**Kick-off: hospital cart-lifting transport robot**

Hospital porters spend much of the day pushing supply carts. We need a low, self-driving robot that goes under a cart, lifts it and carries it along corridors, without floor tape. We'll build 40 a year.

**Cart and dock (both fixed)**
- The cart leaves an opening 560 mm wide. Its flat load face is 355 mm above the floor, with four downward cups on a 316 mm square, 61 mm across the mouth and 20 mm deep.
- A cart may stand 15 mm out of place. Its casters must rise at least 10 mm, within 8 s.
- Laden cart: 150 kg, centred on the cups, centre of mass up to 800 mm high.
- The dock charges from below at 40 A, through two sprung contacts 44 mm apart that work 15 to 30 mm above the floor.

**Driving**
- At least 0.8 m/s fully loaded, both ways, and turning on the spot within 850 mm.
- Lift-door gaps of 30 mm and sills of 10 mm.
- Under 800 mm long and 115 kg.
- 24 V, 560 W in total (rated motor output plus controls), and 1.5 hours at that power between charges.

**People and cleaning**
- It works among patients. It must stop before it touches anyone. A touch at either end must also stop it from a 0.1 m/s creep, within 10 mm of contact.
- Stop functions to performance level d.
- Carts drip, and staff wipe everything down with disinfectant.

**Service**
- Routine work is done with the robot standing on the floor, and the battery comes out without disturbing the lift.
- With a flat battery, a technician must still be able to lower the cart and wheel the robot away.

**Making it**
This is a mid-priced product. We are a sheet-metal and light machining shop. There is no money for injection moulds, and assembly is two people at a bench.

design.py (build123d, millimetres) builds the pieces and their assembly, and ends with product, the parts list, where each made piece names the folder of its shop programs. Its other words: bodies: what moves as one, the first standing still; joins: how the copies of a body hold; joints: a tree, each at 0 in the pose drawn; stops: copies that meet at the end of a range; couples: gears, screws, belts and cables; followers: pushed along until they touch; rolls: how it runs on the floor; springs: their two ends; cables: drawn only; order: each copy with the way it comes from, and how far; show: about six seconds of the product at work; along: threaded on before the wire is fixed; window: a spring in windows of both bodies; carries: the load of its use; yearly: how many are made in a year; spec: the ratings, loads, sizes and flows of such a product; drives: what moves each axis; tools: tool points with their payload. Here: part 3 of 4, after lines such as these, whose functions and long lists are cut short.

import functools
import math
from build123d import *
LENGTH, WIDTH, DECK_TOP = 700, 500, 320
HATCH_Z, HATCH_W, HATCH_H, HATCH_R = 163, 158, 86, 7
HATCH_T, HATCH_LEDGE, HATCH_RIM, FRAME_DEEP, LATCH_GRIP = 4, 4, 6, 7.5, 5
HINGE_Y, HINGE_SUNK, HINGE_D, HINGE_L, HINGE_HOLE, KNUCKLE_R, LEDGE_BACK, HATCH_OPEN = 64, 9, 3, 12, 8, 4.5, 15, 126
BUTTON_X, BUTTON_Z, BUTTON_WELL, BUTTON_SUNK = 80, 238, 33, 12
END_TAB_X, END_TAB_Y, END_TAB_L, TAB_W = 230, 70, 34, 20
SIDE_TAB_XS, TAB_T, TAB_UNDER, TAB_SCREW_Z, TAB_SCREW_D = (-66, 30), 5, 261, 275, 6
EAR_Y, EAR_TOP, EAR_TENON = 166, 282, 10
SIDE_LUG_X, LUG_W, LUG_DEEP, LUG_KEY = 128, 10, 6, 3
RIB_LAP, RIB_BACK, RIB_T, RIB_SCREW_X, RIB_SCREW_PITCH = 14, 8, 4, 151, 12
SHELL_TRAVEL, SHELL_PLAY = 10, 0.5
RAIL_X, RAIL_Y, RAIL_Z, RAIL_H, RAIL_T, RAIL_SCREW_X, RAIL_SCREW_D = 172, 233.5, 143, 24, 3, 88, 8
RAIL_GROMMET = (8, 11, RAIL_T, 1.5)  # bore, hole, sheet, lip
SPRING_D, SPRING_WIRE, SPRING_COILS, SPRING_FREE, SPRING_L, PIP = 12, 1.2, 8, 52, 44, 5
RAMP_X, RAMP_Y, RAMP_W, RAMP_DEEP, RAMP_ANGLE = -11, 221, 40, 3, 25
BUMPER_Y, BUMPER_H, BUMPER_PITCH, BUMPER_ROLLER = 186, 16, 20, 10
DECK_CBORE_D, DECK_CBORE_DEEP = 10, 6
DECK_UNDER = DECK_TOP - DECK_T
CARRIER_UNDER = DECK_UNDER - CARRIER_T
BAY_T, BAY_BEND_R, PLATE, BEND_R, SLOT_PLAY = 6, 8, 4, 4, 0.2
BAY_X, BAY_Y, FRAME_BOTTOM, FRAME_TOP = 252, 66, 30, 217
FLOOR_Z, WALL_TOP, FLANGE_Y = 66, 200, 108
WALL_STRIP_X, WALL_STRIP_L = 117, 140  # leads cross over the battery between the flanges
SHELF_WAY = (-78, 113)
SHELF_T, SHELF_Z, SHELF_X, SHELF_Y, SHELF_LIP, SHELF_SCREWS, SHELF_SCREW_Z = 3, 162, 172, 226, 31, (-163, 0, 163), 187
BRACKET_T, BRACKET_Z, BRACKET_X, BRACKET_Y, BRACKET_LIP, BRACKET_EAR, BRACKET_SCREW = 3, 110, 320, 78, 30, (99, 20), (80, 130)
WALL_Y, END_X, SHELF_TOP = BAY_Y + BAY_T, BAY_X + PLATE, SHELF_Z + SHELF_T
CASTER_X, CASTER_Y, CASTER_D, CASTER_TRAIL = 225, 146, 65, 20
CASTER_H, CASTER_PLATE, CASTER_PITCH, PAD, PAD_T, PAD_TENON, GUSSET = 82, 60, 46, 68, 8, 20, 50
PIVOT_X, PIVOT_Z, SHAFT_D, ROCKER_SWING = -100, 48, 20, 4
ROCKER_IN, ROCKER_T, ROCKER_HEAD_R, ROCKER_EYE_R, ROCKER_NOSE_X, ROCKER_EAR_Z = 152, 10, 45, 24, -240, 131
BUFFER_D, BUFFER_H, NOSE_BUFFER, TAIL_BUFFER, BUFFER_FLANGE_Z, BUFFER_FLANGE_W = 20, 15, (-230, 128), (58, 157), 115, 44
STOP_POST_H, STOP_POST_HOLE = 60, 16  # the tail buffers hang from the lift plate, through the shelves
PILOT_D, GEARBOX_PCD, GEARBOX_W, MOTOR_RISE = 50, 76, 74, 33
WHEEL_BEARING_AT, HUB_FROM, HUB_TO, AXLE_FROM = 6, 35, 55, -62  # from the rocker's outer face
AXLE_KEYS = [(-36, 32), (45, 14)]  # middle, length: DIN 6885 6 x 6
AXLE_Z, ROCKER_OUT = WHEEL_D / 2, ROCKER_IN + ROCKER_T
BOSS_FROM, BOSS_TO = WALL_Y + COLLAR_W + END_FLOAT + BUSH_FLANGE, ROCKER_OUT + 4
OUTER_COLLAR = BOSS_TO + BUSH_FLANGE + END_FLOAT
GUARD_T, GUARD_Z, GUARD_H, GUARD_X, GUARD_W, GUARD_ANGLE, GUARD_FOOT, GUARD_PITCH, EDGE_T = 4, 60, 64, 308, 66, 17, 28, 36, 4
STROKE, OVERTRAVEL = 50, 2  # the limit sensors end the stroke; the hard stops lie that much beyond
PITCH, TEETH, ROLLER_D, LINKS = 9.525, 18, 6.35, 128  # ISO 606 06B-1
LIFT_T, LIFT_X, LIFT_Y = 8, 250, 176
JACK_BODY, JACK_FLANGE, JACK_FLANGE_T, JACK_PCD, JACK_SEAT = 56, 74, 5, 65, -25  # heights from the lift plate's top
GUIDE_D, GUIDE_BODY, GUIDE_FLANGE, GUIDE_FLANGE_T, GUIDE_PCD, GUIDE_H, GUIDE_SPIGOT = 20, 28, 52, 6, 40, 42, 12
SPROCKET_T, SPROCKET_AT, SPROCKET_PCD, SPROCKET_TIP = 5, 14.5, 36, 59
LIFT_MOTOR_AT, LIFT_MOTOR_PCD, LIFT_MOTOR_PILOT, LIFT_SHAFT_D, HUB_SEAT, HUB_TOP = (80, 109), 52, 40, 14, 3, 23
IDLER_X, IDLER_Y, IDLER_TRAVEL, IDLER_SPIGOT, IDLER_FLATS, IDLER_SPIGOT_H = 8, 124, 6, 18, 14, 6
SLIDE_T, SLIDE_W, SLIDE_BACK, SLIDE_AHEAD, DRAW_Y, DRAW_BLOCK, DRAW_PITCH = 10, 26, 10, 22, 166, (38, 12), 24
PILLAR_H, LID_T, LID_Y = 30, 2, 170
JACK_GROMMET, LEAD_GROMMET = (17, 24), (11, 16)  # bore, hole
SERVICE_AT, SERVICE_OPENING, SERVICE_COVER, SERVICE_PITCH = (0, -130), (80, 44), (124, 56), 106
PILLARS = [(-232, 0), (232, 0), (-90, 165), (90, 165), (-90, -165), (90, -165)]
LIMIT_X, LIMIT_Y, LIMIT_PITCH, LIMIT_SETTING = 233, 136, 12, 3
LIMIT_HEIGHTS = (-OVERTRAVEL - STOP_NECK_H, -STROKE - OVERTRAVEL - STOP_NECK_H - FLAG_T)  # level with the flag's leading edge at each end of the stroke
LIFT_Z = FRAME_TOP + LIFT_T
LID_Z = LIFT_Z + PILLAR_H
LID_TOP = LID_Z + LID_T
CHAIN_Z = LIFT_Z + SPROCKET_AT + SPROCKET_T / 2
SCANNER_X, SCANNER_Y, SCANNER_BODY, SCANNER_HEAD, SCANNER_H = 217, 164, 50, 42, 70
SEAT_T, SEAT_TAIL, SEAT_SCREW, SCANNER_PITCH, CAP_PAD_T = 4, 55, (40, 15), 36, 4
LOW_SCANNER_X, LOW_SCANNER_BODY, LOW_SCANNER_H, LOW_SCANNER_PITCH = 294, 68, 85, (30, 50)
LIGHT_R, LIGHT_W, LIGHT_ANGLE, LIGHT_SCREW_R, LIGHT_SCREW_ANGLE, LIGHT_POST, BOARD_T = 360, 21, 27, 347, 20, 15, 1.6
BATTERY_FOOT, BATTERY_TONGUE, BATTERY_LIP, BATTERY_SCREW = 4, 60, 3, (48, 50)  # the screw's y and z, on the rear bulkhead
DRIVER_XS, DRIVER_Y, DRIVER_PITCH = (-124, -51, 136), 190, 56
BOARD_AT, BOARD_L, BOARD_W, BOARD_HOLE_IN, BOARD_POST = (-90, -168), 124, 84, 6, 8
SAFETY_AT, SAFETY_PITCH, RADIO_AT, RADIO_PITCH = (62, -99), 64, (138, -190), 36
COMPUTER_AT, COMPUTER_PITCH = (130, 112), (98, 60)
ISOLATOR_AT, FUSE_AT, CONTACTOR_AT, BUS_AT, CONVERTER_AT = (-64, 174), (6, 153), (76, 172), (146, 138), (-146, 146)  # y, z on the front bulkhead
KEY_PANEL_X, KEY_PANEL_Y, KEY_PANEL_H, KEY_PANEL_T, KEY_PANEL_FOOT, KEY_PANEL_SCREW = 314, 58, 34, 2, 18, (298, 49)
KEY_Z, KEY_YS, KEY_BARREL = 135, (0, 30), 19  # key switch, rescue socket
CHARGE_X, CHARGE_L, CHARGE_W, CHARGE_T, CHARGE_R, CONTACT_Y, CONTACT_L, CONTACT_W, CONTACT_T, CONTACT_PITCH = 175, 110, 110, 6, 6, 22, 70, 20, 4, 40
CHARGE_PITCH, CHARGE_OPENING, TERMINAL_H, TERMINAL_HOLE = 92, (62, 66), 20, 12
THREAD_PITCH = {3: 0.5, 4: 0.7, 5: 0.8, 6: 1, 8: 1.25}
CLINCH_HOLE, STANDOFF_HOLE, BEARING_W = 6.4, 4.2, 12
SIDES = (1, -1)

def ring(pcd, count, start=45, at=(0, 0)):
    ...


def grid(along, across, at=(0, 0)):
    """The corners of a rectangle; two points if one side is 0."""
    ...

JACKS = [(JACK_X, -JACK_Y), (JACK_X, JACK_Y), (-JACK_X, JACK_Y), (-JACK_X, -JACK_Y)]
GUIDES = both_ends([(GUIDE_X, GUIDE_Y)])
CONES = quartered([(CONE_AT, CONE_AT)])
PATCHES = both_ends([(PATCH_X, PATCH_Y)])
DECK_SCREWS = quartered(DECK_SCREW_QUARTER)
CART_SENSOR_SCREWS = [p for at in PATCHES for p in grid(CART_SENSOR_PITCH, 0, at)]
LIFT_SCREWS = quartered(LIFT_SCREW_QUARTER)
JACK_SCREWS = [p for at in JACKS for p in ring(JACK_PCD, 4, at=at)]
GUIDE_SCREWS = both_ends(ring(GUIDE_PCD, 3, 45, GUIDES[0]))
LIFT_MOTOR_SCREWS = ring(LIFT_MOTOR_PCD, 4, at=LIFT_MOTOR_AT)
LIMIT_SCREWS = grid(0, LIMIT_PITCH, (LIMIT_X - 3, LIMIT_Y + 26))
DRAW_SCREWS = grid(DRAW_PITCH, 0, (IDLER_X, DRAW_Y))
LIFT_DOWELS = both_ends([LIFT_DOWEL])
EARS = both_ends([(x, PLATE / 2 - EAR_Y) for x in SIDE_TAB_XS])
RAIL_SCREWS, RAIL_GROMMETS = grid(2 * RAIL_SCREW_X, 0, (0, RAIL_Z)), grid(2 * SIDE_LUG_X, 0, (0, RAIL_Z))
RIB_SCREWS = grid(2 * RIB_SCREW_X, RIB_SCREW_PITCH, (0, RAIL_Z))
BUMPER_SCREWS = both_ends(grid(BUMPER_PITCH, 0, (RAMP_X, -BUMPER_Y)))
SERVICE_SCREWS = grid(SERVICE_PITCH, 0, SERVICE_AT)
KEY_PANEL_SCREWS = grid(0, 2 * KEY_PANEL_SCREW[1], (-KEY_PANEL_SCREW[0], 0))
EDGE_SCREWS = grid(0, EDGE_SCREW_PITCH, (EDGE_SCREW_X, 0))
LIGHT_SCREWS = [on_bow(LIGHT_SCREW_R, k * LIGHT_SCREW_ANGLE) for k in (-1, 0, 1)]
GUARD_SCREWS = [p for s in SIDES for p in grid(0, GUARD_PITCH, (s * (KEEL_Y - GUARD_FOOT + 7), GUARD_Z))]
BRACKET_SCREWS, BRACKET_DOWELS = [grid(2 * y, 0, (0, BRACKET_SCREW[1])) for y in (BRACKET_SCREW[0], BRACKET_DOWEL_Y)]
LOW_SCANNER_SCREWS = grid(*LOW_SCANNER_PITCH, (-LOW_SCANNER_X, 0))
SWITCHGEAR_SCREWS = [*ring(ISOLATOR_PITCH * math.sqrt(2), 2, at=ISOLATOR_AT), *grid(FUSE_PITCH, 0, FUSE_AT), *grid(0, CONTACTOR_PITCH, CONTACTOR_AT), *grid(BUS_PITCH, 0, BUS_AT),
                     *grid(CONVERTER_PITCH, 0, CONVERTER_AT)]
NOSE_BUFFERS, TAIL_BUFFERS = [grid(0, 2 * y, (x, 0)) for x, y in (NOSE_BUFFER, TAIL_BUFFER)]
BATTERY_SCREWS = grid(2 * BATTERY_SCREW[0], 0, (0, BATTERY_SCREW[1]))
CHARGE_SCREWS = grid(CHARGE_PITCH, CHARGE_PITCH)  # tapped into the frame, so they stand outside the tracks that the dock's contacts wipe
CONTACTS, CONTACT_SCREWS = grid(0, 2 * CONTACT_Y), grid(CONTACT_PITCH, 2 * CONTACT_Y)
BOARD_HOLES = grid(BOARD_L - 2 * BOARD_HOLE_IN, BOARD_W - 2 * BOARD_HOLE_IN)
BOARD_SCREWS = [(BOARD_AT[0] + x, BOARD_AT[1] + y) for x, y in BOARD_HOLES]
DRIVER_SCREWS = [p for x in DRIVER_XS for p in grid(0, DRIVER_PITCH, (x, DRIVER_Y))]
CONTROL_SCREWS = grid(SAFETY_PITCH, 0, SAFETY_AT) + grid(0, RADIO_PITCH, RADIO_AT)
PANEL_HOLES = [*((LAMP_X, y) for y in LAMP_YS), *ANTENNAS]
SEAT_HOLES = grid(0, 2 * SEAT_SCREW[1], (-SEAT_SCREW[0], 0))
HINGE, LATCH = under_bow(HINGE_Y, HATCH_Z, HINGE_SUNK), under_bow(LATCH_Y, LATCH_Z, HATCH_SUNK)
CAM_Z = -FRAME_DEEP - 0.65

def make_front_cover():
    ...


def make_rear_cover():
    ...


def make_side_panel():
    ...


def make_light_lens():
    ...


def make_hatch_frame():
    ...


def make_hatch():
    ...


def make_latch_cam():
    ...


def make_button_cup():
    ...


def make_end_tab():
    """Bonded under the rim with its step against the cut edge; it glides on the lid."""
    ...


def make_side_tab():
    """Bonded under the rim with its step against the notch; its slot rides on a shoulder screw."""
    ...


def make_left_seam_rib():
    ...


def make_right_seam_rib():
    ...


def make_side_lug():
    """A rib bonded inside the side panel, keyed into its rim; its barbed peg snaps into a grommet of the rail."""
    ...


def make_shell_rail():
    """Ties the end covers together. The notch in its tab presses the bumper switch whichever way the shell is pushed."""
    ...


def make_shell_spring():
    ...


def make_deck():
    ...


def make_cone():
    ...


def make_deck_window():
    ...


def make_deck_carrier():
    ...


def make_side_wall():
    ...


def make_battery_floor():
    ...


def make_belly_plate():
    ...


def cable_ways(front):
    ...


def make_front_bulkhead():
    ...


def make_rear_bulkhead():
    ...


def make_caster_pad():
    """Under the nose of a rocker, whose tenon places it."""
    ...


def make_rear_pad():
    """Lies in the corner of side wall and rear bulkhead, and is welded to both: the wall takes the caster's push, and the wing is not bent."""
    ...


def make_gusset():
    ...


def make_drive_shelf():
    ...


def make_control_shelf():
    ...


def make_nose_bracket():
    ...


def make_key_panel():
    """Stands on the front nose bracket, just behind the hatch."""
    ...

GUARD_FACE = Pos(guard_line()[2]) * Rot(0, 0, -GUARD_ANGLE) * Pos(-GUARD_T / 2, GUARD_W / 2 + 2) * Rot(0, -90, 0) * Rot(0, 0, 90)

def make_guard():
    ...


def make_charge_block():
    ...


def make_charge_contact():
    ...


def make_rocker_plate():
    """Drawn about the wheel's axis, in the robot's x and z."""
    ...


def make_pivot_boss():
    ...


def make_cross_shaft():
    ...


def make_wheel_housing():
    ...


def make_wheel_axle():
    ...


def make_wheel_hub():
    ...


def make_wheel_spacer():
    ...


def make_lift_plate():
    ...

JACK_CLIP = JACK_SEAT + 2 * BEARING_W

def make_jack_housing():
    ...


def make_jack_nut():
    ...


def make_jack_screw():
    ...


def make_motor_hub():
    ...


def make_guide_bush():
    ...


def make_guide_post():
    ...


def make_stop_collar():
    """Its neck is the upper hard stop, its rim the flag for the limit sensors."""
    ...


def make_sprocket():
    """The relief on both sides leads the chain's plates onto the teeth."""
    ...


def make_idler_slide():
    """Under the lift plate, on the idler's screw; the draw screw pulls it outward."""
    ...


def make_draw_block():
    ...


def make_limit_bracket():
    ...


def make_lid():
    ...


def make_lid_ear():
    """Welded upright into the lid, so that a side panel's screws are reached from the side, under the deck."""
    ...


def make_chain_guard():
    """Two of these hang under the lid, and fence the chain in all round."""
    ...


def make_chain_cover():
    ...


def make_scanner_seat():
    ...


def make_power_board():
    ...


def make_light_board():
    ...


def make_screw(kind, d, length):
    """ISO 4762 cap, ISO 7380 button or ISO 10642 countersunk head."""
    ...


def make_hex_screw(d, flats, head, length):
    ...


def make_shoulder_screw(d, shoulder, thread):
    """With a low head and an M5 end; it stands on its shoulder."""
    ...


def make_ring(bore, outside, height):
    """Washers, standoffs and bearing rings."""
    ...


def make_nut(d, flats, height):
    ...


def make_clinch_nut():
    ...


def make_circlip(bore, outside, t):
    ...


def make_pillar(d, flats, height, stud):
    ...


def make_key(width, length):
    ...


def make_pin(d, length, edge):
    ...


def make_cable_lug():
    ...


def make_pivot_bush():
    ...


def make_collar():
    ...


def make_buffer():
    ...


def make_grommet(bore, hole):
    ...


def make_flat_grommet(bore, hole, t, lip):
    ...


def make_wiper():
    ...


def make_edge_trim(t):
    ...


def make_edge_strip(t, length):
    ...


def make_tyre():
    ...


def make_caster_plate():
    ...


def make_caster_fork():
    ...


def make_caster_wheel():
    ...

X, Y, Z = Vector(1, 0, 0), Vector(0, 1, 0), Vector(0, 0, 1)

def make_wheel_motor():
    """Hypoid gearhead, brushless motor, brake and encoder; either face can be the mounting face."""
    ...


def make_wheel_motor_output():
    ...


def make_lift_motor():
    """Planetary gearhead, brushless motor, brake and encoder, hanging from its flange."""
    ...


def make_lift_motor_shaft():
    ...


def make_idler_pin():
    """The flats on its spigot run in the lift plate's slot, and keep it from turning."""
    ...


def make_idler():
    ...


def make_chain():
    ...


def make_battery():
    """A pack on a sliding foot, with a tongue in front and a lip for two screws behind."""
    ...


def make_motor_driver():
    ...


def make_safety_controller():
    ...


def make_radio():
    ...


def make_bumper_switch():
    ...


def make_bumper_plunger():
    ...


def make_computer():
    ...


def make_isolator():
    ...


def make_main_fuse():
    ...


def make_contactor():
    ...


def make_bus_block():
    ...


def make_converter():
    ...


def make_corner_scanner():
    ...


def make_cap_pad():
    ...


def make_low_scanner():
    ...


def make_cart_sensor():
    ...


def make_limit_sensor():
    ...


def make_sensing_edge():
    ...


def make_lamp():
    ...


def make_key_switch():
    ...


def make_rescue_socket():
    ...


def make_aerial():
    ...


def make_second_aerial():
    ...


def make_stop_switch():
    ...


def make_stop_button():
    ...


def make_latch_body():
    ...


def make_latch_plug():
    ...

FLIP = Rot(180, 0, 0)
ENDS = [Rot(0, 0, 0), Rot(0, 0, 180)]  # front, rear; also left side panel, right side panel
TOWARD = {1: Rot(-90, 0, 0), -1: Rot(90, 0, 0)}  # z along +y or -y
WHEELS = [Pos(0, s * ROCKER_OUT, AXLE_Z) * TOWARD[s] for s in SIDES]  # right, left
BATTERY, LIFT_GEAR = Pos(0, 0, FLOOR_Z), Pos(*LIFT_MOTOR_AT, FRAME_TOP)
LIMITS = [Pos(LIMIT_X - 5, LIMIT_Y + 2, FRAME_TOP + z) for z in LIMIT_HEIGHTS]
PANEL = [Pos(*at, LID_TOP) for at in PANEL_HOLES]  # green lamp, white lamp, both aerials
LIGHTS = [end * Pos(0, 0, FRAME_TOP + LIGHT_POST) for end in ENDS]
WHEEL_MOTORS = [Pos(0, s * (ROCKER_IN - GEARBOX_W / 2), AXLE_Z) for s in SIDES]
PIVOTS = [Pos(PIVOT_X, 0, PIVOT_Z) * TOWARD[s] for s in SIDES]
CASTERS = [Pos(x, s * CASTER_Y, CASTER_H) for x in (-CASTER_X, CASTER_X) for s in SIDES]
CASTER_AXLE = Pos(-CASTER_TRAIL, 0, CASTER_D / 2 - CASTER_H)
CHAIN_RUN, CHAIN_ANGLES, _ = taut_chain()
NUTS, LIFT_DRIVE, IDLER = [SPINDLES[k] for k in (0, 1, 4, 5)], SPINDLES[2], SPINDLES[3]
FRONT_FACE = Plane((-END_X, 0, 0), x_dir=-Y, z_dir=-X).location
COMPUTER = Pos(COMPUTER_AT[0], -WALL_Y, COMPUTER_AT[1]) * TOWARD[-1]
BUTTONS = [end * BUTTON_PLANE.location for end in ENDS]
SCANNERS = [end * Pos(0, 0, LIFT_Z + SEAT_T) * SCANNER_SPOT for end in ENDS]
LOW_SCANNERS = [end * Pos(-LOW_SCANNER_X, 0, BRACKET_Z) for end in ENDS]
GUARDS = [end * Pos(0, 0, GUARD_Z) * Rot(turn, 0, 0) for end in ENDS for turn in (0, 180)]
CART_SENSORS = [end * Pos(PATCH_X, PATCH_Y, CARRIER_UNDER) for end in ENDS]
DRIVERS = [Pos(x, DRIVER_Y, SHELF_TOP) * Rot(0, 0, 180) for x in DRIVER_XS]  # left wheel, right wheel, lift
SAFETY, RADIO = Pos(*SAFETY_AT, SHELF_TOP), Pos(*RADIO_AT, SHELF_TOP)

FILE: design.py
POWER_BOARD = Pos(*BOARD_AT, SHELF_Z + BOARD_POST)
ISOLATOR, MAIN_FUSE, CONTACTOR, BUS_BLOCK, CONVERTER = [FRONT_FACE * Pos(-y, z) for y, z in (ISOLATOR_AT, FUSE_AT, CONTACTOR_AT, BUS_AT, CONVERTER_AT)]
KEY_SWITCH, RESCUE_SOCKET = [FRONT_FACE * Pos(-y, KEY_Z, KEY_PANEL_X - END_X) for y in KEY_YS]
CHARGE = Pos(CHARGE_X, 0, FRAME_BOTTOM)
TERMINALS = [CHARGE * Pos(x, y, -CHARGE_T) for x, y in CONTACTS]
LUGS = [place * Pos(0, 0, TERMINAL_H) for place in TERMINALS]
BUMPERS = [end * Pos(RAMP_X, -BUMPER_Y, SHELF_TOP) for end in ENDS]
FLANKS = [end * TOWARD[-1] for end in ENDS]  # drawn in x and z, with z outward
SPRINGS = [end * Pos(-SPRING_L / 2, SHELL_PLAY / 2 - RAIL_Y, RAIL_Z) * Rot(0, 90, 0) for end in ENDS]
CAP_PADS = [place * Pos(0, 0, SCANNER_H) for place in SCANNERS]
IDLER_SEAT = Pos(*CHAIN_RUN[3][0], FRAME_TOP)
SWITCHES = [place * Pos(0, 0, -BUTTON_SUNK) for place in BUTTONS]
PADS = [guard * GUARD_FACE for guard in GUARDS]


def spots(points, z=0, turn=Rot(0, 0, 0), on=(Pos(),)):
    return [base * Pos(x, y, z) * turn for base in on for x, y in points]


def on_front(points, out, ends=ENDS):
    return spots([(-y, z) for y, z in points], out, on=[end * FRONT_FACE for end in ends])


def copies(part, places):
    return [place * part for place in places]


if __name__ == "__main__":
    cap = functools.partial(make_screw, "ISO4762")
    button = functools.partial(make_screw, "ISO7380")
    sunk = functools.partial(make_screw, "ISO10642")
    centre = [(0, 0)]
    wheel_bearings = [w * Pos(0, 0, WHEEL_BEARING_AT + k * BEARING_W) for w in WHEELS for k in (0, 1)]
    jack_bearings = [Pos(x, y, LIFT_Z + JACK_SEAT + k * BEARING_W) for x, y in JACKS for k in (0, 1)]
    assembly = Compound(children=[
        *copies(make_side_wall(), ENDS),  # Side wall
        Pos(0, 0, FLOOR_Z) * make_battery_floor(),  # Battery floor-1
        Pos(0, 0, FRAME_BOTTOM) * make_belly_plate(),  # Belly plate-1
        ENDS[0] * make_front_bulkhead(),  # Front bulkhead-1
        ENDS[1] * make_rear_bulkhead(),  # Rear bulkhead-1
        *copies(make_caster_pad(), [CASTERS[0], CASTERS[1] * ENDS[1]]),  # Caster pad
        *copies(make_rear_pad(), [c * Pos(0, 0, PAD_T / 2) * Rot(a, 0, 0) for c, a in zip(CASTERS[2:], (0, 180))]),  # Rear pad
        *copies(make_gusset(), spots(grid(0, 2 * CASTER_Y, (BAY_X, 0)), CASTER_H + PAD_T)),  # Gusset
        *copies(make_edge_trim(PLATE), on_front(cable_ways(True), -PLATE, ENDS[:1]) + on_front(cable_ways(False), -PLATE, ENDS[1:])),  # Edge trim
        Pos(-PIVOT_X, BAY_Y, PIVOT_Z) * TOWARD[1] * make_flat_grommet(SHAFT_D - 3, SHAFT_D, BAY_T, 1.2),  # Wall grommet-1
        *copies(make_edge_strip(BAY_T, WALL_STRIP_L), spots(grid(2 * WALL_STRIP_X, 0, (0, WALL_TOP)), BAY_Y, Rot(0, 0, 90), FLANKS)),  # Wall edge strip
        Pos(PIVOT_X, 0, PIVOT_Z) * TOWARD[1] * make_cross_shaft(),  # Cross shaft-1
        *copies(make_collar(), [p * Pos(0, 0, y) for p in PIVOTS for y in (WALL_Y, OUTER_COLLAR)]),  # Collar
        *copies(make_rocker_plate(), [Pos(0, y, AXLE_Z) * TOWARD[-1] for y in (ROCKER_OUT, -ROCKER_IN)]),  # Rocker plate
        *copies(make_pivot_boss(), spots(centre, BOSS_FROM, on=PIVOTS)),  # Pivot boss
        *copies(make_pivot_bush(), [p * end for p in PIVOTS for end in (Pos(0, 0, BOSS_FROM), Pos(0, 0, BOSS_TO) * FLIP)]),  # Pivot bush
        *copies(make_buffer(), spots(NOSE_BUFFERS, BUFFER_FLANGE_Z) + spots(TAIL_BUFFERS, FRAME_TOP - STOP_POST_H)),  # Buffer
        *copies(make_nut(6, 10, 5.2), spots(NOSE_BUFFERS, BUFFER_FLANGE_Z + PLATE)),  # Buffer nut
        *copies(make_pillar(6, 10, STOP_POST_H, LIFT_T), spots(TAIL_BUFFERS, FRAME_TOP, FLIP)),  # Stop post
        *copies(make_wheel_motor(), WHEEL_MOTORS),  # Wheel motor
        *copies(make_wheel_motor_output(), WHEEL_MOTORS),  # Wheel motor output
        *copies(make_wheel_housing(), WHEELS),  # Wheel housing
        *copies(cap(6, 25), spots(ring(GEARBOX_PCD, 4), 6, on=WHEELS)),  # Gearhead screw
        *copies(make_ring(27.1, 42, BEARING_W), wheel_bearings),  # Wheel bearing outer
        *copies(make_ring(20, 27, BEARING_W), wheel_bearings),  # Wheel bearing inner
        *copies(make_circlip(37, 44.5, 1.75), spots(centre, WHEEL_BEARING_AT - 1.75, on=WHEELS)),  # Wheel circlip
        *copies(make_wheel_axle(), WHEELS),  # Wheel axle
        *copies(make_key(6, AXLE_KEYS[0][1]), spots([(6.5, 0)], AXLE_KEYS[0][0], on=WHEELS)),  # Gearhead key
        *copies(make_key(6, AXLE_KEYS[1][1]), spots([(6.5, 0)], AXLE_KEYS[1][0], on=WHEELS)),  # Hub key
        *copies(make_wheel_spacer(), WHEELS),  # Wheel spacer
        *copies(make_wheel_hub(), WHEELS),  # Wheel hub
        *copies(make_tyre(), WHEELS),  # Tyre
        *copies(make_ring(8.4, 30, 3), spots(centre, HUB_TO, on=WHEELS)),  # Axle washer
        *copies(button(8, 16), spots(centre, HUB_TO + 3, on=WHEELS)),  # Axle screw
        *copies(make_caster_plate(), CASTERS),  # Caster plate
        *copies(make_caster_fork(), CASTERS),  # Caster fork
        *copies(make_caster_wheel(), [c * CASTER_AXLE * TOWARD[1] for c in CASTERS]),  # Caster wheel
        *copies(button(6, 10), spots(grid(CASTER_PITCH, CASTER_PITCH), -3, FLIP, CASTERS)),  # Caster screw
        BATTERY * make_battery(),  # Battery-1
        *copies(cap(4, 8), on_front(BATTERY_SCREWS, BATTERY_LIP, ENDS[1:])),  # Battery screw
        CHARGE * make_charge_block(),  # Charge block-1
        *copies(make_charge_contact(), spots(CONTACTS, -CHARGE_T - CONTACT_T, on=[CHARGE])),  # Charge contact
        *copies(sunk(5, 16), spots(CONTACT_SCREWS, -CHARGE_T - CONTACT_T, FLIP, [CHARGE])),  # Contact screw
        *copies(make_nut(5, 8, 4.7), spots(CONTACT_SCREWS, on=[CHARGE])),  # Contact nut
        *copies(make_nut(5, 8, TERMINAL_H), TERMINALS),  # Terminal post
        *copies(sunk(5, 12), spots(centre, -CONTACT_T, FLIP, TERMINALS)),  # Terminal post screw
        *copies(make_cable_lug(), LUGS),  # Cable lug
        *copies(make_ring(5.3, 11, 1.2), spots(centre, 1, on=LUGS)),  # Lug washer
        *copies(button(5, 10), spots(centre, 2.2, on=LUGS)),  # Terminal screw
        *copies(button(5, 12), spots(CHARGE_SCREWS, -CHARGE_T, FLIP, [CHARGE])),  # Charge block screw
        COMPUTER * make_computer(),  # Computer-1
        *copies(cap(4, 8), spots(grid(*COMPUTER_PITCH), 3, on=[COMPUTER])),  # Computer screw
        ISOLATOR * make_isolator(),  # Isolator-1
        MAIN_FUSE * make_main_fuse(),  # Main fuse-1
        CONTACTOR * make_contactor(),  # Contactor-1
        BUS_BLOCK * make_bus_block(),  # Bus block-1
        CONVERTER * make_converter(),  # Converter-1
        *copies(cap(4, 8), on_front(SWITCHGEAR_SCREWS, 3, ENDS[:1])),  # Switchgear screw
        Pos() * make_drive_shelf(),  # Drive shelf-1
        Pos() * make_control_shelf(),  # Control shelf-1
        *copies(button(5, 8), spots([(x, -SHELF_SCREW_Z) for x in SHELF_SCREWS], WALL_Y + SHELF_T, on=[end * TOWARD[1] for end in ENDS])),  # Shelf screw
        *copies(make_clinch_nut(), spots(RAIL_SCREWS, RAIL_Y - SHELL_PLAY - SHELF_T, FLIP, FLANKS)),  # Shelf nut
        *copies(make_bumper_switch(), BUMPERS),  # Bumper switch
        *copies(make_bumper_plunger(), BUMPERS),  # Bumper plunger
        *copies(button(4, 8), spots(BUMPER_SCREWS, SHELF_Z, FLIP)),  # Bumper switch screw
        *copies(make_edge_trim(SHELF_T), spots(grid(0, 2 * SHELF_WAY[1], (SHELF_WAY[0], 0)), SHELF_Z)),  # Shelf trim
        Pos(SHELF_X, LIFT_MOTOR_AT[1], SHELF_Z) * make_edge_strip(SHELF_T, 50),  # Shelf edge strip-1
        *copies(make_motor_driver(), DRIVERS),  # Motor driver
        *copies(button(4, 8), spots(DRIVER_SCREWS, SHELF_Z, FLIP)),  # Driver screw
        SAFETY * make_safety_controller(),  # Safety controller-1
        RADIO * make_radio(),  # Radio-1
        *copies(button(4, 8), spots(CONTROL_SCREWS, SHELF_Z, FLIP)),  # Controller screw
        *copies(make_ring(3, STANDOFF_HOLE, BOARD_POST), spots(BOARD_SCREWS, SHELF_Z)),  # Board standoff
        POWER_BOARD * make_power_board(),  # Power board-1
        *copies(button(3, 6), spots(BOARD_HOLES, BOARD_T, on=[POWER_BOARD])),  # Power board screw
        *copies(make_pin(6, 14, 0.6), spots(LIFT_DOWELS, FRAME_TOP - BAY_T)),  # Lift dowel
        Pos(0, 0, LIFT_Z) * make_lift_plate(),  # Lift plate-1
        *copies(cap(6, 16), spots(LIFT_SCREWS, LIFT_Z)),  # Lift plate screw
        *copies(make_jack_housing(), spots(JACKS, LIFT_Z)),  # Jack housing
        *copies(cap(4, 10), spots(JACK_SCREWS, LIFT_Z + JACK_FLANGE_T)),  # Jack housing screw
        *copies(make_ring(32.1, 47, BEARING_W), jack_bearings),  # Jack bearing outer
        *copies(make_ring(25, 32, BEARING_W), jack_bearings),  # Jack bearing inner
        *copies(make_circlip(42, 49.5, 1.75), spots(JACKS, LIFT_Z + JACK_CLIP)),  # Jack circlip
        *copies(make_jack_nut(), NUTS),  # Jack nut
        *copies(make_circlip(23.9, 30, 1.2), spots(centre, JACK_SEAT - 1.2, on=NUTS)),  # Nut circlip
        *copies(make_sprocket(), spots(centre, SPROCKET_AT, on=[*NUTS, LIFT_DRIVE])),  # Sprocket
        *copies(button(4, 10), spots(ring(SPROCKET_PCD, 4), SPROCKET_AT + SPROCKET_T, on=[*NUTS, LIFT_DRIVE])),  # Sprocket screw
        LIFT_GEAR * make_lift_motor(),  # Lift motor-1
        LIFT_DRIVE * make_lift_motor_shaft(),  # Lift motor shaft-1
        *copies(cap(5, 16), spots(LIFT_MOTOR_SCREWS, LIFT_Z)),  # Lift motor screw
        LIFT_DRIVE * Pos(4, 0, (HUB_SEAT + HUB_TOP) / 2) * make_key(5, 14),  # Motor key-1
        LIFT_DRIVE * make_motor_hub(),  # Motor hub-1
        LIFT_DRIVE * Pos(0, 0, HUB_TOP) * make_ring(5.3, 20, 1.5),  # Motor washer-1
        LIFT_DRIVE * Pos(0, 0, HUB_TOP + 1.5) * button(5, 10),  # Motor hub screw-1
        IDLER_SEAT * Pos(0, 0, LIFT_T) * make_idler_pin(),  # Idler pin-1
        IDLER * Pos(0, 0, SPROCKET_AT) * make_idler(),  # Idler-1
        IDLER_SEAT * make_idler_slide(),  # Idler slide-1
        IDLER_SEAT * Pos(0, 0, -SLIDE_T - 1.6) * make_ring(8.4, 16, 1.6),  # Idler washer-1
        IDLER_SEAT * Pos(0, 0, -SLIDE_T - 1.6) * FLIP * make_hex_screw(8, 13, 5.3, 30),  # Idler screw-1
        Pos(IDLER_X, DRAW_Y, FRAME_TOP) * make_draw_block(),  # Draw block-1
        *copies(button(4, 16), spots(DRAW_SCREWS, FRAME_TOP - SLIDE_T, FLIP)),  # Draw block screw
        Pos(IDLER_X, DRAW_Y + DRAW_BLOCK[1] / 2, FRAME_TOP - SLIDE_T / 2) * TOWARD[1] * cap(5, 35),  # Draw screw-1
        Pos(0, 0, CHAIN_Z) * make_chain(),  # Chain-1
        *copies(make_guide_bush(), spots(GUIDES[:1], LIFT_Z, on=ENDS)),  # Guide bush
        *copies(cap(4, 12), spots(GUIDE_SCREWS, LIFT_Z + GUIDE_FLANGE_T)),  # Guide bush screw
        *copies(make_guide_post(), spots(GUIDES, CARRIER_UNDER)),  # Guide post

        *copies(make_stop_collar(), spots(GUIDES, FRAME_TOP - STROKE - OVERTRAVEL, FLIP)),  # Stop collar
        *copies(button(8, 25), spots(GUIDES, FRAME_TOP + LIMIT_HEIGHTS[1], FLIP)),  # Stop screw
        Pos(0, 0, FRAME_TOP) * make_limit_bracket(),  # Limit bracket-1
        *copies(button(4, 8), spots(LIMIT_SCREWS, FRAME_TOP - 2, FLIP)),  # Limit bracket screw
        *copies(make_limit_sensor(), LIMITS),  # Limit sensor
        *copies(button(3, 8), spots([p for z in LIMIT_HEIGHTS for p in grid(10, 0, (LIMIT_X - 5, FRAME_TOP + z))], -LIMIT_Y, on=[TOWARD[-1]])),  # Limit sensor screw
        *copies(make_jack_screw(), spots(JACKS, CARRIER_UNDER)),  # Jack screw
        *copies(make_pillar(5, 8, PILLAR_H, 6), spots(PILLARS, LIFT_Z)),  # Pillar
        Pos(0, 0, LID_Z) * make_lid(),  # Lid-1
        *copies(make_chain_guard(), spots(centre, LID_Z, on=ENDS)),  # Chain guard
        *copies(make_lid_ear(), spots(EARS, LID_TOP)),  # Lid ear
        *copies(button(5, 8), spots(PILLARS, LID_TOP)),  # Lid screw
        *copies(make_clinch_nut(), spots(SERVICE_SCREWS, LID_Z, FLIP)),  # Lid nut
        Pos(*SERVICE_AT, LID_TOP) * make_chain_cover(),  # Chain cover-1
        *copies(button(5, 8), spots(SERVICE_SCREWS, LID_TOP + LID_T)),  # Chain cover screw
        *copies(make_grommet(*JACK_GROMMET), spots(JACKS, LID_Z)),  # Grommet
        Pos(0, 0, LID_Z) * make_grommet(*LEAD_GROMMET),  # Lead grommet-1
        *copies(make_wiper(), spots(GUIDES, LIFT_Z)),  # Wiper
        PANEL[0] * make_lamp(),  # Green lamp-1
        PANEL[1] * make_lamp(),  # White lamp-1
        PANEL[2] * make_aerial(),  # Aerial-1
        PANEL[3] * make_second_aerial(),  # Second aerial-1
        *copies(make_nut(12, 18, 6), spots(PANEL_HOLES, LID_Z, FLIP)),  # Panel nut
        *copies(make_pin(4, 8, 0.4), on_front(BRACKET_DOWELS, -PLATE)),  # Bracket dowel
        *copies(make_nose_bracket(), ENDS),  # Nose bracket
        *copies(make_clinch_nut(), spots(KEY_PANEL_SCREWS, BRACKET_Z, FLIP)),  # Bracket nut
        Pos() * make_key_panel(),  # Key panel-1
        *copies(button(5, 8), spots(KEY_PANEL_SCREWS, BRACKET_Z + BRACKET_T + KEY_PANEL_T)),  # Key panel screw
        KEY_SWITCH * make_key_switch(),  # Key switch-1
        RESCUE_SOCKET * make_rescue_socket(),  # Rescue socket-1
        *copies(make_nut(KEY_BARREL, 22, 3), spots(centre, -KEY_PANEL_T, FLIP, [KEY_SWITCH, RESCUE_SOCKET])),  # Key panel nut
        *copies(button(4, 8), on_front(BRACKET_SCREWS, BRACKET_T)),  # Bracket screw
        *copies(make_low_scanner(), LOW_SCANNERS),  # Low scanner
        *copies(button(4, 8), spots(LOW_SCANNER_SCREWS, BRACKET_Z + BRACKET_T, on=ENDS)),  # Low scanner screw
        *copies(make_guard(), GUARDS),  # Guard
        *copies(make_sensing_edge(), PADS),  # Sensing edge
        *copies(button(3, 8), spots(EDGE_SCREWS, EDGE_T, on=PADS)),  # Edge screw
        *copies(button(4, 8), on_front(GUARD_SCREWS, GUARD_T)),  # Guard screw
        *copies(make_pillar(3, 5.5, LIGHT_POST, 4), spots(LIGHT_SCREWS, FRAME_TOP, on=ENDS)),  # Light post
        *copies(make_light_board(), LIGHTS),  # Light board
        *copies(button(3, 6), spots(LIGHT_SCREWS, FRAME_TOP + LIGHT_POST + BOARD_T, on=ENDS)),  # Light board screw
        *copies(make_shell_rail(), ENDS),  # Shell rail
        *copies(make_flat_grommet(*RAIL_GROMMET), spots(RAIL_GROMMETS, RAIL_Y, on=FLANKS)),  # Rail grommet
        *copies(make_shoulder_screw(RAIL_SCREW_D, RAIL_T + 2 * SHELL_PLAY, 7), spots(RAIL_SCREWS, RAIL_Y - SHELL_PLAY, on=FLANKS)),  # Rail screw
        *copies(make_shell_spring(), SPRINGS),  # Shell spring
        ENDS[0] * make_front_cover(),  # Front cover-1
        ENDS[1] * make_rear_cover(),  # Rear cover-1
        *copies(make_light_lens(), ENDS),  # Light lens
        *copies(make_end_tab(), spots(grid(0, 2 * END_TAB_Y), on=ENDS)),  # End tab
        *copies(make_left_seam_rib(), ENDS),  # Left seam rib
        *copies(make_right_seam_rib(), ENDS),  # Right seam rib
        *copies(button(4, 8), spots(RIB_SCREWS, RAIL_Y + RAIL_T + RIB_T, on=FLANKS)),  # Rib screw
        *copies(make_shoulder_screw(TAB_SCREW_D, TAB_T + 2 * SHELL_PLAY, 5), spots([(x, TAB_SCREW_Z) for x in SIDE_TAB_XS], EAR_Y, on=FLANKS)),  # Tab screw
        Pos() * make_hatch_frame(),  # Hatch frame-1
        Pos() * make_hatch(),  # Hatch-1
        *copies(make_pin(HINGE_D, HINGE_L, 0.2), [HINGE * Pos(0, s * (HATCH_H / 2 + HATCH_RIM - HINGE_L)) * TOWARD[s] for s in SIDES]),  # Hinge pin
        LATCH * make_latch_body(),  # Latch body-1
        LATCH * make_latch_plug(),  # Latch plug-1
        LATCH * Pos(0, 0, -LATCH_GRIP) * FLIP * make_nut(12, 15, 2.5),  # Latch nut-1
        LATCH * Pos(0, 0, CAM_Z) * make_latch_cam(),  # Latch cam-1
        LATCH * Pos(0, 0, CAM_Z - 2) * FLIP * make_ring(3.2, 9, 0.8),  # Cam washer-1
        LATCH * Pos(0, 0, CAM_Z - 2.8) * FLIP * button(3, 6),  # Cam screw-1
        *copies(make_side_panel(), ENDS),  # Side panel
        *copies(make_side_tab(), spots([(x, 0) for x in SIDE_TAB_XS], on=ENDS)),  # Side tab
        *copies(make_side_lug(), spots(grid(2 * SIDE_LUG_X, 0), on=ENDS)),  # Side lug
        *copies(make_button_cup(), BUTTONS),  # Button cup
        *copies(make_stop_switch(), SWITCHES),  # Stop switch
        *copies(make_stop_button(), SWITCHES),  # Stop button
        *copies(make_nut(22, 27, 5), spots(centre, -BUTTON_SUNK - 3, FLIP, BUTTONS)),  # Stop switch nut
        *copies(make_scanner_seat(), spots(centre, -SEAT_T, on=SCANNERS)),  # Scanner seat
        *copies(make_corner_scanner(), SCANNERS),  # Corner scanner
        *copies(make_cap_pad(), CAP_PADS),  # Cap pad
        *copies(sunk(4, 10), spots(grid(SCANNER_PITCH, 0), 0.12 - SEAT_T, FLIP, SCANNERS)),  # Scanner screw
        *copies(cap(5, 10), spots(SEAT_HOLES, on=SCANNERS)),  # Seat screw
        Pos(0, 0, DECK_UNDER) * make_deck_carrier(),  # Deck carrier-1
        *copies(make_ring(6.4, 18, 1.6), spots(JACKS + GUIDES, DECK_UNDER)),  # Carrier washer
        *copies(button(6, 12), spots(JACKS + GUIDES, DECK_UNDER + 1.6)),  # Carrier screw
        *copies(make_cart_sensor(), CART_SENSORS),  # Cart sensor
        *copies(button(4, 8), spots(CART_SENSOR_SCREWS, CARRIER_UNDER - 4, FLIP)),  # Cart sensor screw
        Pos(0, 0, DECK_TOP) * make_deck(),  # Deck-1
        *copies(cap(4, 8), spots(DECK_SCREWS, DECK_TOP - DECK_CBORE_DEEP)),  # Deck screw
        *copies(make_deck_window(), spots(PATCHES, DECK_TOP)),  # Deck window
        *copies(make_cone(), spots(CONES, DECK_TOP)),  # Cone
        *copies(cap(8, 16), spots(CONES, DECK_UNDER, FLIP)),  # Cone screw
    ])


# ---------------------------------------------------------------- the product


def made(name, material, finish, **more):
    return {name: {"folder": name.lower().replace(" ", "_"), "material": material, "finish": finish, **more}}


def bought(name, what, finish=None, grams=None, **more):
    return {name: {"bought": what, **({"finish": finish} if finish else {}), **({"grams": grams} if grams else {}), **more}}


def thread(d, start, end, male=False, pitch=None):
    return {"male": male, "d": d, "pitch": pitch or THREAD_PITCH[d], "from": list(start), "to": list(end)}


def taps(d, points, depth, z=0):
    return [thread(d, (x, y, z), (x, y, z + depth)) for x, y in points]


def lot(name, k, size=1):
    """The k-th lot of that many copies, counted from 0."""
    return [f"{name}-{k * size + i + 1}" for i in range(size)]


def every(name, count):
    return lot(name, 0, count)


def one(name, k):
    return f"{name}-{k + 1}"


def put(what, way=None, travel=40, **more):
    step = {"put": [what] if isinstance(what, str) else what, **more}
    return {**step, "from": [round(v, 4) for v in way], "travel": travel} if way is not None else step


def group(name, steps, way, travel):
    return [{"group": name, "steps": steps}, put("@" + name, way, travel)]


def slide(name, at, axis, travel):
    return {"name": name, "type": "slide", "on": "frame", "moves": name, "at": list(at), "axis": list(axis), "range": travel}


def hinge(name, on, at, axis, **more):
    return {"name": name, "type": "hinge", "on": on, "moves": name, "at": list(at), "axis": list(axis), **more}


STEEL, ALU, SHEET_ALU, BRONZE = "mild steel S235", "aluminium 6061-T6", "aluminium 5052-H32", "phosphor bronze"
FRAME_PAINT, BLACK, WHITE, BLACK_PLASTIC = "#3a3d42 paint", "#1d1e20 paint", "#f1f0ee plastic", "#17181a plastic"
SATIN_BLACK = "#2b2d30 paint"
WHEEL_MOTOR = "brushless hypoid gear motor 24 V 200 W 3000 rpm 25:1, hollow shaft 20, with encoder and 0.4 Nm spring brake that has a second, diode-parted input"
LIFT_MOTOR = "brushless planetary gear motor 24 V 100 W 3000 rpm 20:1, with holding brake and encoder"
CASTER, TENSIONER = "swivel caster 65 mm, polyurethane, 100 kg, plate 60 x 60", "idler sprocket 06B 18 teeth on ball bearing, with pin"
STOP, LOCK = "emergency stop switch 22 mm, released by key, two normally closed contacts, 24 V 3 A", "tubular cam lock M12, quarter turn with detent, keeps its key while open"
BUMPER = "safety position switch, plunger with acetal roller, two positively opened contacts, 24 V 1 A"
FINE_BARREL, KEY_THREAD = [[thread(d, (0, 0, 0), (0, 0, -14), True, 1)] for d in (12, KEY_BARREL)]
HANDS = ("right", "left")

PIECES = {
    **made("Front cover", "ABS", WHITE), **made("Rear cover", "ABS", WHITE), **made("Side panel", "ABS", WHITE), **made("Hatch", "PA12", "#eeedf4 paint"),
    **made("Light lens", "acrylic", "#6cf58c plastic"), **made("Hatch frame", "PA12", WHITE), **made("Button cup", "PA12", BLACK_PLASTIC),
    **made("End tab", "PA12", BLACK_PLASTIC), **made("Side tab", "PA12", BLACK_PLASTIC), **made("Side lug", "PA12", WHITE),
    **made("Left seam rib", "PA12", "#a9a7a0 plastic"), **made("Right seam rib", "PA12", "#a9a7a0 plastic"),
    **made("Shell rail", STEEL, "zinc steel"), **made("Shell spring", "spring steel", "zinc steel"), **made("Key panel", STEEL, BLACK),
    **made("Latch cam", "stainless steel 304", "stainless steel"),
    **made("Deck", ALU, "#2e3033 paint"), **made("Cone", ALU, SATIN_BLACK), **made("Deck window", "acrylic", "#8f9194 plastic"), **made("Deck carrier", STEEL, BLACK),
    **made("Side wall", STEEL, FRAME_PAINT), **made("Battery floor", STEEL, FRAME_PAINT), **made("Belly plate", STEEL, FRAME_PAINT), **made("Front bulkhead", STEEL, BLACK),
    **made("Rear bulkhead", STEEL, BLACK), **made("Caster pad", STEEL, FRAME_PAINT), **made("Rear pad", STEEL, FRAME_PAINT), **made("Gusset", STEEL, FRAME_PAINT),
    **made("Drive shelf", SHEET_ALU, "anodised aluminium"), **made("Control shelf", SHEET_ALU, "anodised aluminium"), **made("Nose bracket", SHEET_ALU, SATIN_BLACK),
    **made("Guard", STEEL, BLACK), **made("Charge block", "phenolic laminate", "#3b2a20 plastic"), **made("Charge contact", "copper", "nickel"),
    **made("Rocker plate", STEEL, FRAME_PAINT), **made("Pivot boss", STEEL, FRAME_PAINT), **made("Cross shaft", "alloy steel 42CrMo4", "steel"),
    **made("Wheel housing", ALU, "aluminium"), **made("Wheel axle", "alloy steel 42CrMo4", "steel"), **made("Wheel hub", ALU, SATIN_BLACK),
    **made("Wheel spacer", "free-cutting steel 11SMnPb30", "blackened steel"),
    **made("Lift plate", STEEL, "zinc steel"), **made("Jack housing", ALU, "aluminium"), **made("Motor hub", "steel C45", "blackened steel"), **made("Sprocket", "steel C45", "blackened steel"),
    **made("Jack nut", BRONZE, "bronze"), **made("Jack screw", "steel C45", "blackened steel"),
    **made("Guide bush", BRONZE, "bronze"), **made("Guide post", "steel C45", "blackened steel"), **made("Limit bracket", STEEL, "zinc steel"), **made("Lid", STEEL, BLACK),
    **made("Stop collar", "free-cutting steel 11SMnPb30", "blackened steel"), **made("Chain guard", STEEL, BLACK), **made("Chain cover", STEEL, BLACK),
    **made("Lid ear", STEEL, BLACK), **made("Idler slide", STEEL, "zinc steel"), **made("Draw block", STEEL, "zinc steel"),
    **made("Scanner seat", SHEET_ALU, SATIN_BLACK), **made("Power board", "FR4", "green plastic"), **made("Light board", "FR4", "white plastic"),
    **bought("Wheel motor", WHEEL_MOTOR, "#55595f paint", 4400, threads=[thread(6, (x, s * GEARBOX_W / 2, z), (x, s * (GEARBOX_W / 2 - 14), z)) for s in SIDES for x, z in ring(GEARBOX_PCD, 4)]),
    **bought("Wheel motor output", WHEEL_MOTOR, "steel", 300),
    **bought("Lift motor", LIFT_MOTOR, "#55595f paint", 2100, threads=taps(5, ring(LIFT_MOTOR_PCD, 4), -10)),
    **bought("Lift motor shaft", LIFT_MOTOR, "steel", 70, threads=taps(5, [(0, 0)], -12.5, HUB_TOP - 0.5)),
    **bought("Caster plate", CASTER, "zinc steel", 150), **bought("Caster fork", CASTER, "blackened steel", 140), **bought("Caster wheel", CASTER, "#a9a365 rubber", 140),
    **bought("Tyre", "polyurethane tyre 150 x 40, bore 130, for bonding", "#7d8082 rubber", 260, material="TPU"),
    # All bearings are sealed on both sides; each is drawn as two plain rings
    **bought("Wheel bearing outer", "BEARING 6004"), **bought("Wheel bearing inner", "BEARING 6004"), **bought("Jack bearing outer", "BEARING 6005"), **bought("Jack bearing inner", "BEARING 6005"),
    **bought("Wheel circlip", "circlip DIN 472 42 x 1.75", "blackened steel", 5), **bought("Jack circlip", "circlip DIN 472 47 x 1.75", "blackened steel", 6),
    **bought("Nut circlip", "circlip DIN 471 25 x 1.2", "blackened steel", 2),
    **bought("Gearhead key", "key DIN 6885 A 6 x 6 x 32", "steel", 9), **bought("Hub key", "key DIN 6885 A 6 x 6 x 14", "steel", 4), **bought("Motor key", "key DIN 6885 A 5 x 5 x 14", "steel", 3),
    **bought("Pivot bush", "flanged wrapped bush 20 x 23 x 21.5, PTFE lined", "bronze", 20), **bought("Collar", "slit clamp collar 20 x 40 x 15, with its screw", "blackened steel", 100),
    **bought("Buffer", "rubber buffer 20 x 15 with M6 stud", "black rubber", 12, material="rubber", threads=[thread(6, (0, 0, 0), (0, 0, 10), True)]),
    **bought("Chain", f"roller chain ISO 606 06B-1, {LINKS} links, closed by a clip link", "steel", 500),
    **bought("Idler pin", TENSIONER, "steel", 55, threads=taps(8, [(0, 0)], 12 + IDLER_SPIGOT_H, -IDLER_SPIGOT_H)), **bought("Idler", TENSIONER, "blackened steel", 100),
    **bought("Edge trim", "edge protection grommet for a 64 x 32 opening", "black rubber", 3, material="rubber"),
    **bought("Grommet", "grommet, bore 17, for a 24 hole", "black rubber", 2, material="rubber"), **bought("Lead grommet", "cable grommet, bore 11, for a 16 hole", "black rubber", 1, material="rubber"),
    **bought("Shelf edge strip", "self-adhesive grommet strip for the edge of 3 mm sheet, 50 long", "black rubber", 2, material="rubber"),
    **bought("Wall edge strip", "self-adhesive grommet strip for the edge of 6 mm sheet, 140 long", "black rubber", 5, material="rubber"),
    **bought("Shelf trim", "edge protection grommet for a 64 x 32 opening in 3 mm sheet", "black rubber", 3, material="rubber"),
    **bought("Wall grommet", "cable grommet, bore 17, for a 20 hole", "black rubber", 1, material="rubber"), **bought("Rail grommet", "grommet, bore 8, for an 11 hole", "black rubber", 1, material="rubber"),
    **bought("Wiper", "wiper cap for a 20 rod, to push on a 28 neck", "black rubber", 5, material="rubber"),
    **bought("Battery", "lithium titanate battery 25.3 V 44 Ah with management, cell protection, thermistors and switched charge port with 50 A fuse", "#27477d paint", 16000),
    **bought("Isolator", "battery isolator switch 48 V 100 A", "#b3261e plastic", 180), **bought("Main fuse", "fuse holder with 60 A 32 V bolt-in fuse", BLACK_PLASTIC, 50),
    **bought("Contactor", "contactor 80 A, two poles in series, mirror contact, coil 24 V 3 W", "#d8d5cc plastic", 330),
    **bought("Bus block", "two-pole distribution block 80 A with three 15 A fused ways, and a separate inlet with 15 A, 7.5 A and 2 A fused ways", "#8a8d91 plastic", 110),
    **bought("Converter", "encapsulated DC/DC converter, 18 to 36 V in, 24 V 100 W out", "anodised aluminium", 160),
    **bought("Motor driver", "brushless motor driver 24 V, 15 A, 30 A peak, with two-channel safe torque off, safe brake output, separate logic supply, encoder input and repeater, and CAN", SATIN_BLACK, 280, threads=taps(4, grid(0, DRIVER_PITCH), 8)),
    **bought("Computer", "fanless navigation computer 24 V 18 W", "anodised aluminium", 750),
    **bought("Safety controller", "two-channel safety controller 24 V 4 W, PL d, with speed monitor and tested outputs", "#e3c21a plastic", 260, threads=taps(4, grid(SAFETY_PITCH, 0), 8)),
    **bought("Radio", "wireless LAN client 3 W, powered over its data lead", "#b9bbbe plastic", 110, threads=taps(4, grid(0, RADIO_PITCH), 8)),
    **bought("Corner scanner", "safety laser scanner 270 degrees, 24 V 5 W", "#232426 plastic", 200, threads=taps(4, grid(SCANNER_PITCH, 0), 8)),
    **bought("Low scanner", "safety laser scanner 24 V 6 W", BLACK_PLASTIC, 500, threads=taps(4, grid(*LOW_SCANNER_PITCH), -8)),
    **bought("Cart sensor", "cart tag reader and presence sensor 24 V 1 W", BLACK_PLASTIC, 45),
    **bought("Limit sensor", "inductive limit sensor 24 V, 4 mm range", "#d9741c plastic", 12, threads=[thread(3, (x, 0, 0), (x, 7, 0)) for x, _ in grid(10, 0)]),
    **bought("Sensing edge", "pressure-sensitive bumper pad 60 x 60, self-adhesive", "black rubber", 20, material="rubber"),
    **bought("Cap pad", "pressure-sensitive pad, 43 across, self-adhesive", "black rubber", 7, material="rubber"),
    **bought("Bumper switch", BUMPER, "#b3261e plastic", 45, threads=taps(4, grid(BUMPER_PITCH, 0), 8)), **bought("Bumper plunger", BUMPER, BLACK_PLASTIC, 4, material="acetal (POM)"),
    **bought("Green lamp", "panel lamp M12, green LED 24 V", "#2fe055 plastic", 8, threads=FINE_BARREL), **bought("White lamp", "panel lamp M12, white LED 24 V", "white plastic", 8, threads=FINE_BARREL),
    **bought("Key switch", "key switch M19, run, reset and brake release, three poles, 24 V 3 A", "chrome", 45, threads=KEY_THREAD),
    **bought("Rescue socket", "keyed two-pole panel socket M19, 24 V 15 A", BLACK_PLASTIC, 20, threads=KEY_THREAD),
    **bought("Key panel nut", "panel nut M19 x 1", "nickel", 4, threads=[thread(KEY_BARREL, (0, 0, 0), (0, 0, 3), pitch=1)]),
    **bought("Aerial", "wireless LAN stub aerial M12", "#77797c plastic", 25, threads=FINE_BARREL), **bought("Second aerial", "slim wireless LAN stub aerial M12", "#3c3d40 plastic", 20, threads=FINE_BARREL),
    # The stop buttons, the key and the isolator's knob move inside their units, and have no joints here
    **bought("Stop switch", STOP, BLACK_PLASTIC, 25, threads=[thread(22, (0, 0, 0), (0, 0, -14), True, 1)]), **bought("Stop button", STOP, "#c4162a plastic", 6),
    **bought("Stop switch nut", "mounting nut M22 x 1", BLACK_PLASTIC, 3, threads=[thread(22, (0, 0, 0), (0, 0, 5), pitch=1)]),
    **bought("Latch body", LOCK, "#55625f paint", 8, threads=[thread(12, (0, 0, 0), (0, 0, CAM_Z + 0.05), True, 1)]), **bought("Latch plug", LOCK, "chrome", 5, threads=taps(3, [(0, 0)], 7, CAM_Z - 1.8)),
    **bought("Latch nut", "panel nut M12 x 1", "nickel", 2, threads=[thread(12, (0, 0, 0), (0, 0, 2.5), pitch=1)]), **bought("Hinge pin", "ISO2338 3x12"),
    **bought("Pillar", "hexagon spacer M5 x 30, male-female", "zinc steel", 10, threads=[thread(5, (0, 0, 0), (0, 0, -6), True), *taps(5, [(0, 0)], -12.5, PILLAR_H)]),
    **bought("Stop post", "hexagon spacer M6 x 60, male-female", "zinc steel", 38, threads=[thread(6, (0, 0, 0), (0, 0, -LIFT_T), True), *taps(6, [(0, 0)], -15, STOP_POST_H)]),
    **bought("Light post", "hexagon spacer M3 x 15, male-female", "nickel", 2, threads=[thread(3, (0, 0, 0), (0, 0, -4), True), *taps(3, [(0, 0)], -7.5, LIGHT_POST)]),
    **bought("Axle washer", "shaft end washer 8.4 x 30 x 3", "zinc steel", 15),
    **bought("Motor washer", "shaft end washer 5.3 x 20 x 1.5", "zinc steel", 3), **bought("Idler washer", "ISO7089 M8"),
    **bought("Carrier washer", "large washer ISO 7093, 6.4 x 18 x 1.6", "zinc steel", 3), **bought("Cam washer", "large washer ISO 7093, 3.2 x 9 x 0.8", "zinc steel", 0.4),
    **bought("Deck screw", "ISO4762 M4x8", "blackened steel"), **bought("Edge screw", "ISO7380 M3x8", "zinc steel"),
    **bought("Tab screw", "low-head shoulder screw 6 x 6, M5", "stainless steel", 4, threads=[thread(5, (0, 0, 0), (0, 0, -5), True)]),
    **bought("Rail screw", "low-head shoulder screw 8 x 4, M5", "stainless steel", 6, threads=[thread(5, (0, 0, 0), (0, 0, -7), True)]),
    **bought("Terminal post", "brass hexagon spacer M5 x 20, tapped through", "brass", 7, material="brass", threads=taps(5, [(0, 0)], TERMINAL_H)),
    **bought("Terminal post screw", "ISO10642 M5x12", "brass", material="brass"), **bought("Terminal screw", "ISO7380 M5x10", "brass", material="brass"),
    **bought("Cable lug", "tinned copper ring lug 6 mm2, M5", "tin", 3, material="copper"), **bought("Lug washer", "conical spring washer DIN 6796, 5.3 x 11 x 1.2", "stainless steel", 1),
    **{name: {"bought": size} for size, names in {
        "ISO4762 M4x8": ("Computer screw", "Switchgear screw", "Battery screw"), "ISO4762 M4x10": ("Jack housing screw",), "ISO4762 M4x12": ("Guide bush screw",),
        "ISO4762 M5x10": ("Seat screw",), "ISO4762 M5x16": ("Lift motor screw",), "ISO4762 M5x35": ("Draw screw",), "ISO4762 M6x16": ("Lift plate screw",),
        "ISO4762 M6x25": ("Gearhead screw",), "ISO4762 M8x16": ("Cone screw",), "ISO4017 M8x30": ("Idler screw",), "ISO2338 4x8": ("Bracket dowel",), "ISO2338 6x14": ("Lift dowel",),
        "ISO7380 M3x6": ("Power board screw", "Light board screw", "Cam screw"), "ISO7380 M3x8": ("Limit sensor screw",), "ISO7380 M4x10": ("Sprocket screw",),
        "ISO7380 M4x8": ("Driver screw", "Controller screw", "Limit bracket screw", "Low scanner screw", "Cart sensor screw", "Bracket screw", "Guard screw", "Rib screw", "Bumper switch screw"),
        "ISO7380 M5x8": ("Shelf screw", "Lid screw", "Chain cover screw", "Key panel screw"), "ISO7380 M5x10": ("Motor hub screw",), "ISO7380 M5x12": ("Charge block screw",), "ISO7380 M4x16": ("Draw block screw",),
        "ISO7380 M6x10": ("Caster screw",), "ISO7380 M6x12": ("Carrier screw",), "ISO7380 M8x16": ("Axle screw",), "ISO7380 M8x25": ("Stop screw",),
        "ISO10642 M4x10": ("Scanner screw",), "ISO10642 M5x16": ("Contact screw",), "ISO4032 M5": ("Contact nut",), "ISO4032 M6": ("Buffer nut",), "ISO4035 M12x1": ("Panel nut",),
        "CLINCH M5": ("Shelf nut", "Lid nut", "Bracket nut"), "STANDOFF M3x8": ("Board standoff",)}.items() for name in names},
}

BODIES = {"frame": ["Battery floor-1"],
          "lift": ["Deck carrier-1", "Deck-1", *every("Deck screw", len(DECK_SCREWS)), *every("Deck window", 2), *every("Cone", 4), *every("Cone screw", 4), *every("Carrier washer", 6),
                   *every("Carrier screw", 6), *every("Cart sensor", 2), *every("Cart sensor screw", 4), *every("Jack screw", 4), *every("Guide post", 2), *every("Stop collar", 2), *every("Stop screw", 2)],
          "lift motor": ["Lift motor shaft-1", "Motor key-1", "Motor hub-1", "Motor washer-1", "Motor hub screw-1", "Sprocket-5", *lot("Sprocket screw", 4, 4)],
          "shell": ["Front cover-1", "Rear cover-1", "Hatch frame-1", *every("Rib screw", 8), *[copy for name in ("End tab", "Side tab", "Side lug", "Rail grommet") for copy in every(name, 4)],
                    *[copy for name in ("Shell rail", "Left seam rib", "Right seam rib", "Light lens", "Hinge pin", "Side panel", "Button cup", "Stop switch", "Stop button", "Stop switch nut")
                      for copy in every(name, 2)]],
          "left plunger": ["Bumper plunger-1"], "right plunger": ["Bumper plunger-2"],
          "idler": ["Idler-1"], "hatch": ["Hatch-1", "Latch body-1", "Latch nut-1"], "latch": ["Latch plug-1", "Latch cam-1", "Cam washer-1", "Cam screw-1"]}
JOINTS = [slide("lift", (*GUIDES[0], LIFT_Z), Z, [-OVERTRAVEL, STROKE + OVERTRAVEL]), slide("shell", (0, -RAIL_Y, RAIL_Z), X, [-SHELL_TRAVEL, SHELL_TRAVEL]),
          *[slide(f"{hand} plunger", (place * Pos(0, 0, BUMPER_H / 2)).position, Y * s, [0, RAMP_DEEP]) for hand, place, s in zip(HANDS[::-1], BUMPERS, SIDES)],
          hinge("lift motor", "frame", LIFT_DRIVE.position, Z), hinge("idler", "frame", IDLER.position, Z),
          hinge("hatch", "shell", HINGE.position, -Plane(HINGE).y_dir, range=[0, HATCH_OPEN], after={"latch": 90}, holds_by="hand"),
          hinge("latch", "hatch", LATCH.position, Plane(LATCH).z_dir, holds_by=["Latch plug-1", "Latch body-1"])]  # the latch's own stops, a quarter turn apart, are left out
STOPS = [{"joint": "lift", "at": -OVERTRAVEL, "between": ["Jack screw-1", "Jack nut-1"]}, {"joint": "lift", "at": STROKE + OVERTRAVEL, "between": ["Stop collar-1", "Guide bush-1"]},
         *[{"joint": "shell", "at": s * SHELL_TRAVEL, "between": ["Shell rail-1", "Rail screw-1"]} for s in SIDES],
         {"joint": "hatch", "at": 0, "between": ["Hatch-1", "Hatch frame-1"]}, {"joint": "hatch", "at": HATCH_OPEN, "between": ["Hatch-1", "Front cover-1"]}]
# Welds are MIG fillets. Bonds are structural adhesive, but for the self-adhesive pads and edge strips.
# Every screw in wheels, rockers, casters and lift is set with medium threadlocker.
JOINS = [
    *[[wall, plate, "weld"] for wall in every("Side wall", 2) for plate in ("Battery floor-1", "Belly plate-1", "Front bulkhead-1", "Rear bulkhead-1")],
    *[[trim, "Front bulkhead-1" if k < 3 else "Rear bulkhead-1", "snap"] for k, trim in enumerate(every("Edge trim", 5))],
    ["Shelf trim-1", "Drive shelf-1", "snap"], ["Shelf trim-2", "Control shelf-1", "snap"], ["Wall grommet-1", "Side wall-1", "snap"],
    *[[collar, "Cross shaft-1", "clamp"] for collar in every("Collar", 4)], *[[post, "Control shelf-1", "press"] for post in every("Board standoff", 4)],
    *[[nut, "Lid-1", "press"] for nut in every("Lid nut", 2)], *[[grommet, "Lid-1", "snap"] for grommet in (*every("Grommet", 4), "Lead grommet-1")],
    *[[part, "Lid-1", "weld"] for part in every("Chain guard", 2) + every("Lid ear", 4)], *[[nut, "Nose bracket-1", "press"] for nut in every("Bracket nut", 2)], ["Shelf edge strip-1", "Drive shelf-1", "glue"],
    *[[one("Sensing edge", k), one("Guard", k), "glue"] for k in range(4)], *[[window, "Deck-1", "glue"] for window in every("Deck window", 2)],
    *[[pin, "Hatch frame-1", "glue"] for pin in every("Hinge pin", 2)], ["Hatch frame-1", "Front cover-1", "glue"]]
